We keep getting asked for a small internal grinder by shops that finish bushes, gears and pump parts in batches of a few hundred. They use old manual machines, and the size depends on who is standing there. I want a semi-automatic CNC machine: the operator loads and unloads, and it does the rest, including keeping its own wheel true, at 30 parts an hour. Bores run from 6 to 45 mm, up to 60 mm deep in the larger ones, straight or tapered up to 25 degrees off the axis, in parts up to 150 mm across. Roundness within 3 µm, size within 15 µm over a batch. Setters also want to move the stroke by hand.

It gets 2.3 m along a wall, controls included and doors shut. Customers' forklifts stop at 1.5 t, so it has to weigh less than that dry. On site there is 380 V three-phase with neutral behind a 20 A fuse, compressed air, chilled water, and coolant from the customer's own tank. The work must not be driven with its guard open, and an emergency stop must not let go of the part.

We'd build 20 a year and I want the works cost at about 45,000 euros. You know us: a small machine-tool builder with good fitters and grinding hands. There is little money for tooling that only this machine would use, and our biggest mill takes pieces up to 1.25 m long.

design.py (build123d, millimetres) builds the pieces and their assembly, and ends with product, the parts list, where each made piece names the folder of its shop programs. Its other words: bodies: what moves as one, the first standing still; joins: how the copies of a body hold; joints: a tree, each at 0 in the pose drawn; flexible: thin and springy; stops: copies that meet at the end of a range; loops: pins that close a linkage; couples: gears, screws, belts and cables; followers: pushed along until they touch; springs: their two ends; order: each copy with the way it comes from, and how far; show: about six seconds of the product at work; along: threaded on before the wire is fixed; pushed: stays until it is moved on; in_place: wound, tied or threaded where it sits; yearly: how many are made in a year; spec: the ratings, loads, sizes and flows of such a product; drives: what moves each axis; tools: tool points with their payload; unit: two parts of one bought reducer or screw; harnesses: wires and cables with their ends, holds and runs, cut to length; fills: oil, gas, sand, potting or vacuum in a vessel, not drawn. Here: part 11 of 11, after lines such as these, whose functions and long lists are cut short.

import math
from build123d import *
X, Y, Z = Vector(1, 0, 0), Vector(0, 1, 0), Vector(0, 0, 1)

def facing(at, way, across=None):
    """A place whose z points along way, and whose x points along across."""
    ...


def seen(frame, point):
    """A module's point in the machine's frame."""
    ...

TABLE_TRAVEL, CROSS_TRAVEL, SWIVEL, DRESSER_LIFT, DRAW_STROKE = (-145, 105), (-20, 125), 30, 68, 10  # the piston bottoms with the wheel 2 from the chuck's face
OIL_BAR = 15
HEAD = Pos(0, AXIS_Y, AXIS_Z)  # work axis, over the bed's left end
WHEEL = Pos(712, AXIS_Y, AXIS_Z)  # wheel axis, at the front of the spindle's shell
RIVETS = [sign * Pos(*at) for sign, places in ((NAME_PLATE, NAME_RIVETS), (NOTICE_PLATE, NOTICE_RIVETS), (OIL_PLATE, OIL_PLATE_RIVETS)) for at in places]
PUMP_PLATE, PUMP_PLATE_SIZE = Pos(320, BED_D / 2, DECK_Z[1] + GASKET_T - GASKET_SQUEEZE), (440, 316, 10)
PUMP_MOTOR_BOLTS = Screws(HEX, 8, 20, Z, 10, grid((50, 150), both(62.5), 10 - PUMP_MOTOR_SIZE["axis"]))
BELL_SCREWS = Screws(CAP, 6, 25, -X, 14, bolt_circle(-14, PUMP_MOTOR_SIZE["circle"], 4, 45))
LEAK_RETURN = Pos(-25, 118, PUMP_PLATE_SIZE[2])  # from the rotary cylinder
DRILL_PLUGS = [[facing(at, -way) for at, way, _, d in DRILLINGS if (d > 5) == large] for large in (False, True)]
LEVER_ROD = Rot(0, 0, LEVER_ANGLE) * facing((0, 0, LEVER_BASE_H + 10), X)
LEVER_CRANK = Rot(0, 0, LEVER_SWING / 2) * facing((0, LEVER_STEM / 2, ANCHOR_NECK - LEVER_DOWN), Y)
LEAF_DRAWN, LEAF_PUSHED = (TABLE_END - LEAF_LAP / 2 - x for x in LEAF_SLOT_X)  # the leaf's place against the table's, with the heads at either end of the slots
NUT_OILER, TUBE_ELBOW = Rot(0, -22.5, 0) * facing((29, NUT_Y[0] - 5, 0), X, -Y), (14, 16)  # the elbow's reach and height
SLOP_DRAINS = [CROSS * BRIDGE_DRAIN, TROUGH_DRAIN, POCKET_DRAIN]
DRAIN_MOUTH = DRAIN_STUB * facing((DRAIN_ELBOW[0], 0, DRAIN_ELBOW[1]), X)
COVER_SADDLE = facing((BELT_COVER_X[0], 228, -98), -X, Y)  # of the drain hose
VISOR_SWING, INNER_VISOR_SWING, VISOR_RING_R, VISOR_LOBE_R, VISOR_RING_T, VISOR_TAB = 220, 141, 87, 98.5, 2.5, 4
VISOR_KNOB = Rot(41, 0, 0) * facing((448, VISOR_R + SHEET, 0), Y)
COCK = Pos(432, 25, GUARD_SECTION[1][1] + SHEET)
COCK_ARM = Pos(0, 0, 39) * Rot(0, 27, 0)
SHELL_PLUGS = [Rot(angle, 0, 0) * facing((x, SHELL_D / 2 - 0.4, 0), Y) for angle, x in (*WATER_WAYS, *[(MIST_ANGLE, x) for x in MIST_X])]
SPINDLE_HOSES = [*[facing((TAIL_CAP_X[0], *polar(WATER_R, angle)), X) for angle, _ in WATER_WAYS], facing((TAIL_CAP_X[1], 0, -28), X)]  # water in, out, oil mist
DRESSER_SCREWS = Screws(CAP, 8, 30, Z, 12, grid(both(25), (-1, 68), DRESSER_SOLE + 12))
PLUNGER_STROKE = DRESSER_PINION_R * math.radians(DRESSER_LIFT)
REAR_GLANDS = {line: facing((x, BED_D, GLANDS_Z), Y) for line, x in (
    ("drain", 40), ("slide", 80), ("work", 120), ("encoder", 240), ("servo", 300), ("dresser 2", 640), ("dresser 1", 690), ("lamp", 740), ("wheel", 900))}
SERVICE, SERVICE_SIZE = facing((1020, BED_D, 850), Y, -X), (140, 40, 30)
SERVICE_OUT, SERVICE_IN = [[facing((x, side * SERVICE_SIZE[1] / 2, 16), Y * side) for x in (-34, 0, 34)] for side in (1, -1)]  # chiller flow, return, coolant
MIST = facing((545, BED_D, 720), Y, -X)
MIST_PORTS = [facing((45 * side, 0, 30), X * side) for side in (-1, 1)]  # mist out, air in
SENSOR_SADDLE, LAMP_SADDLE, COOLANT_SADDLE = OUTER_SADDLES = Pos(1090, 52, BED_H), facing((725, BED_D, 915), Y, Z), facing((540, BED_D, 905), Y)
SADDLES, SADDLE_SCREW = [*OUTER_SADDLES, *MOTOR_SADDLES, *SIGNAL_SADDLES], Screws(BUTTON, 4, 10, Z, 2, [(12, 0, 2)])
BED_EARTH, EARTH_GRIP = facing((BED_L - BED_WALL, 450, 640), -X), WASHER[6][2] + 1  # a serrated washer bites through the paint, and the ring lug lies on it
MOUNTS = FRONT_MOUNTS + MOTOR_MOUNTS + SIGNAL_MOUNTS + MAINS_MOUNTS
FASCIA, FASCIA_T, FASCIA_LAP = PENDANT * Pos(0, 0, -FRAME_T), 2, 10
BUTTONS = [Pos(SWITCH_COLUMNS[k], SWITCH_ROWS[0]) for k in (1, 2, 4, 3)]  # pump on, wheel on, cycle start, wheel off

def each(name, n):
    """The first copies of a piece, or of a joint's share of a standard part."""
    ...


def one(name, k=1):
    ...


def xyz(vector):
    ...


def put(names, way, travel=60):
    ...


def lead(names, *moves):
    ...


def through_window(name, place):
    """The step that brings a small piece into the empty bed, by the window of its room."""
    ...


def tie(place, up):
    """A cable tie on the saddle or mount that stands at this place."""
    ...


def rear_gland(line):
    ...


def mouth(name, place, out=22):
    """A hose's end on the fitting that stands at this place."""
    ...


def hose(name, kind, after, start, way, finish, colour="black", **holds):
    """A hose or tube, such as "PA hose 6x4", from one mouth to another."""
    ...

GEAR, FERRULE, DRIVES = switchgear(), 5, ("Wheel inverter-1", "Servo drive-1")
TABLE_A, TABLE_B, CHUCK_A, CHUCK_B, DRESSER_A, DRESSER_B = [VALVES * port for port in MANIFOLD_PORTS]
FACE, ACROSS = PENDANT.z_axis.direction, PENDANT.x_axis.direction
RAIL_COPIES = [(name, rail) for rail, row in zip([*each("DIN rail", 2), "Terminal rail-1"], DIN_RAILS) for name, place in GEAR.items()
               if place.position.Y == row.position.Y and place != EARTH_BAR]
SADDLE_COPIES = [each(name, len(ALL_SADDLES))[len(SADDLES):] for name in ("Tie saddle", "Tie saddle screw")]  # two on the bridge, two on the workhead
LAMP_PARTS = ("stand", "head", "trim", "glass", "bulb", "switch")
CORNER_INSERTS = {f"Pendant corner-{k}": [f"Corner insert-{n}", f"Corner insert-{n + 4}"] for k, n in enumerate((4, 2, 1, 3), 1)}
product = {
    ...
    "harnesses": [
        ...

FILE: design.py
        hose("Rotary cylinder drain", "PU hose 8x6", one("Cylinder fitting", 3), mouth("Drain elbow-1", HEAD * DRAIN_MOUTH, 0),
             [270, [-212, 360, 1039], [-110, 410, 1036], "saddle", 560, [-60, 630, 1015], [30, 730, 900], "gland", 600, [90, 450, 740], [270, 410, 560]],
             mouth("Leak oil fitting-1", PUMP_PLATE * LEAK_RETURN), saddle=tie(HEAD * COVER_SADDLE, 9.2), gland=rear_gland("drain")),
        # Chilled water and oil mist to the wheel spindle, coolant to the cock
        *[hose(name, "PU hose 8x5", "Rear cover-1", mouth(f"Spindle fitting-{k + 1}", WHEEL * SPINDLE_HOSES[k]), way, finish, "white") for k, (name, way, finish) in enumerate((
            ("Water flow hose", [515, [1090, 380, 1060], [1120, 520, 1030], [1080, 610, 985]], mouth("Service fitting-1", SERVICE * SERVICE_OUT[0])),
            ("Water return hose", [720, [1110, 290, 1060], [1150, 500, 1045], [1060, 640, 1000]], mouth("Service fitting-2", SERVICE * SERVICE_OUT[1])),
            ("Oil mist hose", [995, [1105, 335, 1075], [1140, 520, 1065], [1050, 690, 960], [800, 650, 735]], mouth("Oil mist unit-1", MIST * MIST_PORTS[0], 18))))],
        hose("Coolant hose", "PVC hose 11x8", "Rear cover-1", mouth("Service fitting-3", SERVICE * SERVICE_OUT[2]),
             [540, [920, 605, 985], [725, 615, 930], "saddle", 690, [430, 580, 980], [425, 530, 1200]], mouth("Coolant cock-1", HEAD * COCK * facing((0, 0, COCK_ARM.position.Z), Y), 28), "white",
             saddle=tie(COOLANT_SADDLE, 10.7)),
    ],
    "order": [
        {"put": ["Bed-1"]}, *[through_window(name, BED_EARTH) for name in ("Earth lock washer-4", "Earth screw-4")],
        *[through_window(one(name, k), place) if k > len(OUTER_SADDLES) else put([one(name, k)], place.z_axis.direction) for name in ("Tie saddle", "Tie saddle screw") for k, place in enumerate(SADDLES, 1)],
        put(["Level gauge gasket-1"], -Y), put(["Level gauge-1", "Level gauge glass-1"], -Y), put(each("Level gauge screw", 6), -Y), put(each("Hose elbow", 2), -X),
        {"group": "way oil block", "steps": [{"put": ["Way oil block-1"]}, put([one("Way oil plug")], X), put(each("Way oil outlet", 4), Z), put(["Way oil feed fitting-2"], Y)]},
        {"group": "way oil valve", "steps": [{"put": ["Way oil valve-1"]}, put([one("Way oil O-ring")], Y)]},
        lead(["@way oil block"], Y * 200, X * -300), put(["@way oil valve"], -Y, 70), lead(each("Way fitting", 3), Z * -250, Y * 450),
        *[through_window(f"Slop fitting-{k + 1}", SLOP_DRAINS[k]) for k in (1, 2)], put(each("Slop outlet", 3), Y), put(each("Stroke sensor", 2) + each("Port grommet", 2), Z, 120),
        lead(["Pump plate gasket-1"], Z * 60, X * -580),
        put(["Drain plug-1"], Y), put(["Coolant drain-1"], Y), lead(["Oil level switch-1"], Z * 100, X * -150), put(["Filler elbow-1"], Y), put(["Filler breather-1"], Z),
        put(["Name plate-1"], -Y), put(["Notice plate-1"], -Y),
        put(["Oil grade plate-1"], -X), put(each("Plate rivet", 8), -Y), put(each("Plate rivet", len(RIVETS))[8:], -X), put(["Ledge cap-1"], Z),
        *[put([f"{name}-{k}" for k in pair], way) for pair, way in (((1, 2), -Y), ((3, 4), Y)) for name in ("Teardrop cover", "Teardrop screw")],
        {"group": "pump set", "steps": [
            {"put": ["Pump motor case-1", "Pump motor shaft-1"]}, put(["Pump coupling-1"], X), put(["Bell housing-1"], X, 100),
            *[lead([name], X * 28, Vector(0, -y, z)) for name, (_, y, z) in zip(each("Bell housing screw", 4), BELL_SCREWS.places)],
            put(["Gear pump case-1", "Gear pump shaft-1"], X), put(each("Pump screw", 2), X, 120), put(["Suction fitting-1"], Y), put(["Check valve-1"], -Y),
            put([one("Pump fitting")], -Y), put(["Pump plate-1"], -Z),
            *[lead([one("Pump motor bolt", k + 1)], Z * 22, Y * -y) for k, (_, y, _) in enumerate(PUMP_MOTOR_BOLTS.places)]]},
        lead(["@pump set"], Z * 60, X * -580), lead(each("Pump plate screw", 4), Z * 250, X * -560),
        lead(["Suction strainer-1"], Z * 230, Y * 25, X * -260, Z * 26, X * -190), lead(each("Filter screw", 4)[2:], Z * 25, Y * 40, Z * 75, X * -450),
        lead(["Return filter-1"], Z * 150, X * -300), lead(each("Filter screw", 2), Z * 120, X * -300), lead(["Leak oil fitting-1"], Z * 150, X * -350),
        {"group": "valve block", "steps": [
            {"put": ["Manifold-1"]}, put(["Large manifold plug-1"], -Z), put(["Spring anchor-2"], Z),
            *[put([name for name, place in zip(each("Small manifold plug", len(DRILL_PLUGS[0])), DRILL_PLUGS[0]) if place.z_axis.direction == way], way, 20) for way in (X, -X, Y, -Y, Z)],
            *[step for k, spool in enumerate(["Run spool-1", *each("Throttle spool", 2)], 1) for step in (
                {"group": f"spool {k}", "steps": [{"put": [spool]}, put([f"Spool O-ring-{k}"], -Y)]}, put([f"@spool {k}"], -Y))],
            put(["Valve carrier-1"], -Y), put(each("Valve block screw", 8)[4:], -Y), put(["Chuck reducing valve-1", "Dresser throttle-1"], Y), put(["Chuck pressure switch-1"], Y),
            put(each("Solenoid valve", 2) + ["Speed valve-1", "Chuck valve-1"], Y), put(each("Valve screw", 8) + each("Chuck stack screw", 4) + each("Dresser stack screw", 4), Y, 150), put(["Relief valve-1"], X),
            put(each("Manifold fitting", 6)[::2], X), put(each("Manifold fitting", 6)[1::2] + each("Feed fitting", 2), -X)]},
        put(["@valve block"], -Y, 300), put(each("Valve block screw", 4), -Y), lead(["Gauge elbow-1", "Way oil feed fitting-1"], Z * -30, Y * 550), put(["Pressure gauge-1"], Y, 520),
        {"group": "lever spool", "steps": [{"put": ["Lever spool-1"]}, put([one("Lever O-ring")], -Z)]}, put(["@lever spool"], Z, 150),
        put(["Lever base-1"], Z), put(each("Lever base screw", 3), Z),
        {"group": "lever hub", "steps": [{"put": ["Lever hub-1"]}, put(["Lever stop pin-1"], -Z)]}, put(["@lever hub"], Z),
        put(["Lever rod-1"], LEVER_ROD.z_axis.direction), put(["Lever ball-1"], LEVER_ROD.z_axis.direction),
        lead(["Spring anchor-1"], LEVER_CRANK.z_axis.direction * 20, X * 100, Z * -200, Y * 550), lead(["Lever spring-1"], Z * 12, Y * 100, Z * -33, Y * 200, Z * -200, Y * 250),
        {"group": "blind cap", "steps": [{"put": ["Cylinder blind cap-1"]}, put(["Cap O-ring-1"], X), put([one("Cylinder fitting")], -Z)]},
        {"group": "rod cap", "steps": [{"put": ["Cylinder rod cap-1"]}, put(["Cap O-ring-2"], -X), put([one("Cylinder fitting", 2)], -Z), put(["Rod seal-1"], -X), put(["Port bush-1"], -X), put(["Rod wiper-1"], X)]},
        {"group": "cylinder", "steps": [
            {"put": ["Piston rod-1"]}, put(["Piston-1"], -X), put(["Piston O-ring-1"], -X), put(["Cylinder tube-1"], -X, 200), put(["@blind cap"], -X), put(["@rod cap"], X, 260),
            put(each("Tie rod", 4), -X, 420), put(each("Tie rod nut", 8)[:4], -X), put(each("Tie rod nut", 8)[4:], X), put(["Rod bracket-1"], X), put([one("Rod nut")], X)]},
        put(["@cylinder"], Z, 150), put(each("Cylinder cap screw", 4), Z, 100), put(["Trough lid-1"], Z), put(each("Trough lid screw", 2), Z),
        put(["Idler gear-1"], Z, 100), put(["Idler pin-1"], -Y, 150), put(["Dial pinion-1"], -Y, 150), put(["Dial housing-1"], -Y, 170), put(each("Dial housing screw", 3), -Y),
        put(["Dial spring-1"], -Y), put(["Hand dial-1"], -Y), put([one("Dial set screw")], -Z), put(["Dial handle-1"], -Y),
        {"group": "table", "steps": [
            {"put": ["Table-1"]}, put(["Table rack-1"], -Z), put(each("Rack screw", 3), Z, 80), put(each("Dog T-nut", 4), X, 420),
            put(each("Stroke dog", 2) + ["End dog-1", "Dog arm-1"], -Y), put(["Dress dog-1"], -Y), put(each("Dog screw", 4) + each("Dress dog screw", 1), -Y),
            put(["Way wiper-1"], -X), put(each("Way wiper screw", 4), -X),
            put(["Table apron-1"], -X), put(each("Table cover screw", 7)[4:], -X), put(["Way wiper-2"], X), put(each("Way wiper screw", 8)[4:], X)]},
        put(each("Leaf rail", 2), Z), put(each("Leaf rail screw", 4), Z),
        put(["@table"], Z, 100), put(each("Rod bracket screw", 2), Z, 80), put(["Table cover-1"], Z), put(each("Table cover screw", 2), Z), put(each("Table cover screw", 4)[2:], X),
        {"group": "cover leaf", "steps": [{"put": ["Cover leaf-1"]}, put(["Slide wiper-2"], -Z, 70)]}, put(["@cover leaf"], X, 170), put(["Leaf drive screw-1"], -Y), put(["Leaf drive screw-2"], Y),
        {"group": "hood", "steps": [{"put": ["Table hood-1"]}, put(["Slide wiper-3"], -Z, 140)]},
        put(["Switch plate-1"], Z, 100), put(each("Switch plate screw", 2), Z, 100), put(each("Table sensor", 3), -Y, 80),
        put(["Drip trough-1"], X), put(each("Guard screw", 8)[4:], X, 150), put(["@hood"], X, 150), put(each("Guard screw", 4), X, 150),
        {"group": "bridge", "steps": [
            {"put": ["Bridge-1"]}, put(["Slop fitting-1"], -Z), put(["Bridge gland-1"], Y), put(["Servo flange-1"], Y), put(each("Servo flange screw", 4), Y),
            put(["Oil distributor-1"], Z, 100), put(each("Distributor screw", 2), Z, 100), *[put(names[:2], Z, 100) for names in SADDLE_COPIES]]},
        put(["@bridge"], Z, 150), put(each("Bridge screw", 6), Z, 100),
        put(["Roller guide rail-1", "Roller guide carriage-1"], Z), put(["Roller guide rail-2", "Roller guide carriage-2"], Z), put(each("Fixed rail screw", 6), Z),
        lead(each("Preload screw", 3), X * 30, Z * 100), lead(each("Guide oil fitting", 2), Y * -15, Z * 60),
        *[step for k in (1, 2) for step in (
            {"group": f"limit {k}", "steps": [{"put": [f"Limit bracket-{k}"]}, put([f"Feed limit sensor-{k}"], -X)]}, put([f"@limit {k}"], Z, 100))],
        put(each("Limit bracket screw", 4), Z, 100),
        {"group": "feed screw", "steps": [
            {"put": ["Ball screw-1", "Ball nut-1"]}, put(["Nut oil elbow-1"], NUT_OILER.z_axis.direction), put(["Nut housing-1"], Y, 320), put(each("Ball nut screw", 6), -Y, 80),
            put(["Free support housing-1", "Free support inner ring-1"], -Y), put(["Fixed support housing-1", "Fixed support inner ring-1"], Y, 90),
            put(["Feed lock nut-1"], Y), put(["Feed coupling-1"], Y)]},
        put(["@feed screw"], Z, 120), put(each("Support screw", 6), Z, 100), put(["Feed servo case-1", "Feed servo shaft-1"], Y, 80), put(each("Servo screw", 4), Y, 170),
        put(["Bridge lid-1"], Z), put(each("Slide cover screw", 2), Z),
        put(["Tray spacer-1"], -Y, 80), put(["Slide cover-1"], -Y, 80), put(["Drip tray-1"], -Y, 100), lead(each("Drip tray screw", 2), Z * -51, Y * -80),
        {"group": "slide", "steps": [
            {"put": ["Cross slide-1"]}, put(["Slide wiper-1"], -Z), put(["Swivel pin-1"], Z), put(each("Swivel bolt", 2), -Z, 80), put(each("Bolt keeper", 2), -Z), put(each("Keeper screw", 4), -Z),
            put(["Slide apron-1"], Y), put(each("Slide cover screw", 4)[2:], Y, 180)]},
        put(["@slide"], Z, 100), put(each("Slide screw", 10) + each("Access plug", 3), Z),
        {"group": "work cartridge", "steps": [
            {"put": ["Work spindle-1"]}, put(["Work front cap-1"], -X, 440),
            *[put([f"Work bearing outer ring-{k}", f"Work bearing inner ring-{k}"], -X, 420) for k in (3, 2)],
            put(["Inner spacer-1"], -X, 400), put(["Outer spacer-1"], -X, 400), put(["Spindle sleeve-1"], -X, 420),
            put(["Work bearing outer ring-1", "Work bearing inner ring-1"], -X, 130), put(["Work lock nut-1"], -X, 110), put(["Work rear cap-1"], -X, 110), put(each("Work rear cap screw", 4), -X, 110)]},
        {"group": "guard", "steps": [{"put": ["Guard plate-1"]}, put(["Chuck guard-1"], X)]},
        {"group": "visor", "steps": [{"put": ["Visor-1"]}, put(["Visor knob-1"], VISOR_KNOB.z_axis.direction), put(["Visor ring-1"], -X)]},
        {"group": "inner visor", "steps": [{"put": ["Inner visor-1"]}, put(["Inner visor ring-1"], -X)]},
        {"group": "rotary cylinder", "steps": [
            {"put": ["Rotary cylinder body-1", "Rotary cylinder piston-1", "Rotary cylinder distributor-1"]}, put(["Cylinder adapter-1"], X), put(each("Cylinder adapter screw", 4), X), put(["Draw bar-1"], X)]},
        {"group": "cylinder cover", "steps": [{"put": ["Cylinder cover-1"]}, put(["Cylinder cover floor-1"], -Z)]},
        {"group": "workhead", "steps": [
            {"put": ["Workhead-1"]}, put(["Small gland-1", "Small gland-3"], Y, 220), put(["@guard"], X), put(each("Chuck guard screw", 4) + each("Visor stop screw", 1), X, 200),
            put(["Visor felt-1"], X, 200), put(["@visor"], X, 200), put(["@inner visor"], X, 200), lead(["Visor switch-1"], X * -40, Z * 120),
            put(["@work cartridge"], X, 600), put(each("Work front cap screw", 4), X, 200), put(each("Grease nipple", 2), -Y),
            put(["Chuck plate-1"], X, 160), put(each("Chuck plate screw", 3), X, 160), put(["Chuck body-1", "Chuck wedge-1"] + each("Chuck jaw", 3), X, 160), put(each("Chuck screw", 3), X, 160),
            put(["Coolant cock-1", "Coolant cock lever-1", "Coolant nozzle-1"], Z), lead(["Coolant cock nut-1"], Z * -4, Y * -80, X * 100),
            put(["Work motor case-1", "Work motor shaft-1"], Y, 220),
            *[put([f"Work motor nut-{k + 1}"], X * (1 if k > 1 else -1), 160) for k in range(4)], put(each("Work motor bolt", 4), -Z, 100),
            put(["Belt back plate-1"], -X, 110), put(["Spindle key-1"], Z, 150), put(["Spindle pulley slow-1", "Motor pulley slow-1"], -X, 90),
            {"put": ["Work belt-1"], "in_place": "threaded"}, put(["Spindle pulley fast-1", "Motor pulley fast-1"], -X), put(["Pulley washer-1"], -X), put([one("Pulley bolt")], -X),
            put(["@rotary cylinder"], -X, 660), put(["Cylinder adapter lock-1"], Z, 120), lead(["Belt cover-1"], X * -100, Z * -17, X * -200), put(each("Belt cover screw", 4), -X, 110),
            *[put([name], way) for names in SADDLE_COPIES for name, way in zip(names[2:], (-Z, -X))], lead(["Cylinder stay-1"], Z * -60), put(each("Cylinder stay screw", 2), -X, 180), put(["Drain elbow-1"], -Z),
            put(each("Cylinder fitting", 4)[2:], Y), put(["@cylinder cover"], -X, 220), put(each("Cylinder cover screw", 7), -X, 360),
            put(["Index plate-1"], -Y), put(["Workhead lid-1"], Z), put(each("Workhead lid screw", 4), Z)]},
        put(["@workhead"], Z, 100),
        *[lead([one(name, k)], Z * rise, way * 70) for k, way in ((1, -Y), (2, Y)) for name, rise in (("Swivel washer", 17), ("Swivel nut", 14.5))],
        put(["Indicator block-1"], -Y, 160), put(each("Indicator block screw", 2), Z, 300), lead(["Dial indicator-1"], Z * 36, Y * -100), put(["Indicator thumb screw-1"], -X, 120),
        {"group": "jacket", "steps": [{"put": ["Water jacket-1"]}, put(["Wheel motor stator-1"], -X, 200), put(["Jacket O-ring-1"], -X), put(["Jacket O-ring-2"], X)]},
        {"group": "tail cap", "steps": [{"put": ["Tail cap-1"]}, put(["Spindle plug-1"], X)]},
        {"group": "wheel rotor", "steps": [{"put": ["Wheel shaft-1"]}, put(["Wheel motor rotor-1"], X, 140)]},
        {"group": "wheel spindle", "steps": [
            {"put": ["Spindle shell-1"]}, *[put([name], plug.z_axis.direction) for name, plug in zip(each("Shell plug", 4), SHELL_PLUGS)],
            put(each("Shell O-ring", 3), X),
            put(["@jacket"], -X, 260), put(["Nose housing-1"], -X), put(each("Nose housing screw", 6), -X),
            *[put([f"Nose bearing outer ring-{k}", f"Nose bearing inner ring-{k}"], -X) for k in (2, 1)], put(["Nose cap-1"], -X), put(each("Nose cap screw", 3), -X),
            put(["@wheel rotor"], X, 340), put(["Nose nut-1"], -X), put(["Tail housing-1"], X, 180), put(each("Tail housing screw", 6), X), put(["Preload spring-1"], X, 180), put(["Preload bush-1"], X, 180),
            *[put([f"Wheel bearing outer ring-{k}", f"Wheel bearing inner ring-{k}"], X, 180) for k in (1, 2)], put(["Wheel lock nut-1"], X, 180),
            put(["@tail cap"], X), put(each("Tail cap screw", 4), X, 30), put(each("Spindle fitting", 3), X)]},
        {"group": "align screw", "steps": [{"put": ["Align plate-1"]}, put(["Align screw-1"], -Y, 80), put(["Align collar-1"], Y)]},

        {"group": "wheelhead", "steps": [
            {"put": ["Wheelhead base-1"]}, put(["Wheelhead housing-1"], Y, 200), put(["Wheelhead gib-1"], Y, 200), put(each("Gib screw", 2), X, 80),
            put(["Long stop strip-1", "Short stop strip-1"], -Y), put(each("Strip screw", 3), -Y), put(["@align screw"], -Y), put(each("Align plate screw", 4), -Y)]},
        put(["@wheelhead"], Z, 100), put(each("Wheelhead base bolt", 4), Z, 160), put(["@wheel spindle"], Z, 120), put(["Wheelhead cap-1"], Z, 100), put(each("Wheelhead clamp screw", 6), Z, 120),
        {"group": "quill", "steps": [{"put": ["Quill-1"]}, put(["Grinding wheel-1"], -X)]}, lead(["@quill"], X * -40, Z * 200),
        {"group": "dresser piston", "steps": [{"put": ["Dresser rack piston-1"]}, put(["Dresser O-ring-1"], -Z), put(["Dresser head O-ring-1"], Z)]},
        {"group": "dresser arm", "steps": [
            {"put": ["Dresser arm-1"]}, put(["Arm stop pin-1"], X), put(["Diamond quill-1"], -Y), put(["Diamond-1"], -Y), put(["Diamond quill lock-1"], -X), put(["Arm handle stud-1"], -Y), put(["Arm ball-1"], -Y)]},
        {"group": "dresser", "steps": [
            {"put": ["Dresser post-1"]}, put(["Dresser bearing outer ring-1", "Dresser bearing inner ring-1"], X, 80), 
            put(["@dresser piston"], Z, 130), put(["Dresser plug-1"], Z), put(each("Dresser fitting", 2), Y),
            put(["Dresser shaft-1"], X, 110),
            put(["Dresser bearing outer ring-2", "Dresser bearing inner ring-2"], X), put(["Dresser disc spring-1"], X), put(["Dresser cap-1"], X), put(each("Dresser cap screw", 3), X),
            put([one("Dresser stop nut")], Z, 100), put(["Dresser stop screw-1"], Z, 100), put(["@dresser arm"], -X), put(["Arm cross pin-1"] + each("Arm clamp screw", 1), Z, 100),
            put(["Dresser sensor plate-1"], Y), put(each("Sensor plate screw", 2) + ["Dresser sensor-1"], Y, 80)]},
        put(["@dresser"], Z, 300), *[lead([one("Dresser post screw", k)], Z * 45, X * x * 2, Z * 300) for k, (x, _, _) in enumerate(DRESSER_SCREWS.places, 1)],
        put([f"Lamp {name}-1" for name in LAMP_PARTS], Y, 200), lead(each("Lamp screw", 4), Z * 100, X * 100),
        put(each("Rear gland", len(REAR_GLANDS)) + ["Small gland-2"], Y), put(["Service block-1"], Y), put(each("Service block screw", 2), Y), put(each("Service fitting", 3), Z), put(each("Service coupler", 3), -Z),
        put(["Oil mist unit-1"], Y), put(each("Oil mist unit screw", 2), Y, 90), put(each("Slop can", 2), Y), put(each("Slop can screw", 2), Y, 100),
        {"group": "switchgear", "steps": [
            {"put": ["Mounting plate-1"]}, put(each("DIN rail", 2) + ["Terminal rail-1"], X), put(each("Switchgear screw", 9), X),
            *[put([name], X, 140) for name, _ in RAIL_COPIES if not name.startswith("End stop")],
            put(each("End stop", 6)[::2], -Y), put(each("End stop", 6)[1::2], Y), put(each("Terminal bridge", 2), X, 100), put(each("Upright duct", 2), X, 140),
            put(each("Wiring duct", 3) + ["Earth bar-1", "Brake resistor-1"] + each("Board standoff", 6), X, 140), put(["Valve driver board-1"], X, 200),
            put(each("Switchgear screw", 19)[9:] + each("Earth bar screw", 2) + each("Brake resistor screw", 2) + each("Board screw", 6), X, 200)]},
        {"group": "drives", "steps": [{"put": ["Drive plate-1"]}, put(list(DRIVES), -Y), put(each("Drive mounting screw", 8), -Y, 200)]},
        {"group": "cabinet", "steps": [
            {"put": ["Cabinet wall-1"]}, put(["Cabinet floor-1"], -Z), put(each("Cabinet sill", 2), X), put(["Cabinet top-1"], Z), put(each("Cabinet spacer", 4) + ["Cable way collar-1"], -X),
            put(each("Plate boss", 4), X, 400), lead(each("Plate boss", 8)[4:], Y * -60, X * 280), *[lead(each(name, 2), Y * -60, X * 200) for name in ("Earth boss", "Earth lock washer", "Earth screw")], put(["Door stop-1"], Y),
            put(["Sensor gland-1", "Cable way seal-1"], -X), lead(["Sensor gland nut-1"], X * 30, Y * 60, X * 340),
            put(["Mains gland-1", "Auxiliary socket-1"], Y), lead(["Mains gland nut-1", "Sensor gland nut-2"], Y * -60, X * 330),
            lead(["Post gland-1"], Z * -60, X * 200), put(["Post gland nut-1"], Z),
            *[lead([f"Tie mount-{k}"], place.z_axis.direction * 50, X * 360) for k, place in enumerate(MOUNTS, 1)]]},
        put(["@cabinet"], X, 200), put(each("Cabinet screw", 4), X, 400), put(["Post foot-1"], Z), lead(each("Post foot screw", 4), Z * -60, X * 220),
        put(["@switchgear"], X, 400), put(each("Mounting plate screw", 4), X, 400), lead(["@drives"], Y * -60, X * 300), lead(each("Drive plate screw", 4), Y * -60, X * 280),
        put(["Filter fan-1"], -Y, 80), put(["Inlet filter-1"], Y), put(["Main isolator-1", "Isolator knob-1"], -Y, 80), lead(each("Cabinet wall screw", 8)[4:], Y * -50, X * 300),
        lead(each("Cabinet wall screw", 4) + each("Cabinet wall screw", 12)[8:], Y * 80, X * 60, Z * -12, X * 240),
        {"group": "chuck button", "steps": [{"put": ["Button plate-1"]}, put(["Chuck button-1", "Green button cap-1"], -Y, 80), put([one("Switch nut")], Y)]},
        put(["@chuck button"], -Y, 80), put(each("Button plate screw", 4), -Y),
        lead(["Upright duct lid-2"], X * 9, Z * -50, X * 40, Y * -140, X * 240), lead(["Wiring duct lid-1"], X * 9, Z * 180, Y * 50, X * 280),
        *[lead(lids, X * 44, Y * 50, X * 240) for lids in (each("Wiring duct lid", 3)[1:], ["Upright duct lid-1"])],
        put(["Post tube-1"], Z, 120), put(["Post head-1"], Z, 100), put(each("Post set screw", 8), -Y),
        {"group": "fascia", "steps": [
            {"put": ["Fascia-1"]}, put(["Touch panel-1", "Touch panel glass-1"], FACE), put(each("Touch panel screw", 4), -FACE),
            *[put(list(pair), FACE) for pair in zip(each("Push button", 4) + each("Selector switch", 5) + each("Pilot lamp", 2) + ["Emergency stop-1"],
                                                    each("Green button cap", 4)[1:] + ["Red button cap-1"] + each("Selector knob", 5) + ["White lens-1", "Orange lens-1", "Emergency stop head-1"])],
            put(["Key switch-1"], FACE), put(each("Switch nut", 13)[1:] + ["Key switch nut-1"], -FACE)]},
        {"group": "grip", "steps": [{"put": ["Grip bar-1"]}, put(["Left grip bracket-1"], -ACROSS), put(["Right grip bracket-1"], ACROSS)]},
        *[{"group": f"corner {k}", "steps": [{"put": [corner]}, put(inserts, -FACE)]} for k, (corner, inserts) in enumerate(CORNER_INSERTS.items(), 1)],
        {"group": "pendant top", "steps": [{"put": ["Pendant top-1"]}, put(["@corner 1"], ACROSS), put(["@corner 2"], -ACROSS)]},
        {"group": "pendant", "steps": [
            {"put": ["Pendant bottom-1"]}, put(["Post gland-2"], Z), put(["Post gland nut-2"], -Z), put(["Pendant swivel-1"], -Z), put(["@grip"], -Z), put(each("Pendant swivel screw", 4) + each("Grip screw", 4), Z),
            put(["@corner 3"], -ACROSS), put(["@corner 4"], ACROSS), put(each("Pendant side", 2), Z), lead(["@fascia"], Z * 320), put(["@pendant top"], Z)]},
        put(["@pendant"], Z), put(["Pendant lock screw-1"], Y), put(["Pendant back-1"], -FACE), put(each("Pendant back screw", 8), -FACE),
        {"group": "door", "steps": [
            {"put": ["Cabinet door-1"]}, put(["Door seal-1", "Earth boss-3"], -X), put(["Earth lock washer-3"], -X), put(["Earth screw-3"], -X),
            put(each("Door lock housing", 2), X), put(each("Door lock nut", 2), -X), put(each("Door lock cam", 2), -X)]},
        lead(["@door"], Y * 15, X * 80), *[put([f"Door hinge pin-{k}", f"Door hinge sleeve-{k}"], Y) for k in (1, 2)], put(each("Hinge screw", 8), Y),
        {"group": "louvred cover", "steps": [{"put": ["Louvred cover-1"]}, put(["Finger ring-1"], -X)]}, put(["@louvred cover"], -X), put(each("Bed cover screw", 4), -X),
        put(["Front panel-1"], -Y), put(each("Front panel screw", 6), -Y), put(["Control plate-1"], -Y), put(each("Control plate screw", 4), -Y),
        *[step for k in (1, 2, 3) for step in (put([f"Valve knob-{k}"], -Y), lead([f"Knob screw-{k}"], Z * -16, Y * -60))],
        put(["Rear cover-1"], Y), put(each("Bed cover screw", 10)[4:], Y),
    ],
    "show": [
        {"move": {"draw bar": -DRAW_STROKE, "visor": VISOR_SWING, "table": -66, "cover leaf": LEAF_DRAWN - 66, "wheel spindle": -720}, "seconds": 0.9},
        {"move": {"table": 30, "wheel spindle": -1440}, "seconds": 0.7},
        {"move": {"dresser piston": -PLUNGER_STROKE, "wheel spindle": -2160, "work spindle": 360}, "seconds": 0.7},
        {"move": {"table": -118, "cover leaf": LEAF_DRAWN - 118, "wheel spindle": -2880, "work spindle": 720}, "seconds": 0.9},
        {"move": {"table": -80, "slide": 8, "wheel spindle": -3600, "work spindle": 1080}, "seconds": 0.6},
        {"move": {"table": -118, "slide": 16, "wheel spindle": -4320, "work spindle": 1440}, "seconds": 0.6},
        {"move": {"table": 90, "cover leaf": LEAF_PUSHED + 90, "slide": 0, "wheel spindle": -5040, "work spindle": 1800}, "seconds": 1},
        {"move": {"draw bar": 0, "visor": 0, "slide": 80, "pendant": 25}, "seconds": 0.9},
    ],
    "fills": [{"in": "Bed-1", "of": "mineral oil", "litres": 50}],
    "spec": {
        "size": [1900, None, 1690], "grams": 1200000, "volts": 380, "watts": 6500,  # length without the pendant, mass without oil
        "mates": [["Table-1", "T-slot 10"], ["Bell housing-1", "SAE A mount"], ["Nut housing-1", "nut housing 20"], ["Service block-1", "G1/4 port"],
                  ["Fascia-1", "22 hole", list((FASCIA * BUTTONS[0]).position), list(FACE)]],
        "work": [{"drive": "table", "by": "fluid", "out": "table", "travel": 250, "newtons": 100, "rated": 1400},
                 {"drive": "slide", "by": "motor", "out": "slide", "travel": 145, "newtons": 100, "rated": 3600},
                 {"drive": "draw bar", "by": "fluid", "out": "jaw 1", "travel": 2.6, "newtons": 4000, "rated": 6800}],
        "loads": [{"on": "Quill-1", "newtons": 100, "way": [0, -1, 0]}, *[{"in": name, "bar": OIL_BAR} for name in ("Cylinder tube-1", "Manifold-1", "Dresser post-1")]],
        "flows": [{"of": "oil", "bar": OIL_BAR, "in": xyz(seen(TABLE_A, (0, 0, 18))), "out": xyz(seen(TABLE_B, (0, 0, 18))), "open": {"run knob": 90}, "shut": {"run knob": 0}, "bore": 1.5},
                  {"of": "water", "bar": 2, "in": xyz(seen(WHEEL * SPINDLE_HOSES[0], (0, 0, 18))), "out": xyz(seen(WHEEL * SPINDLE_HOSES[1], (0, 0, 18))), "bore": 3.5}],
    },
}
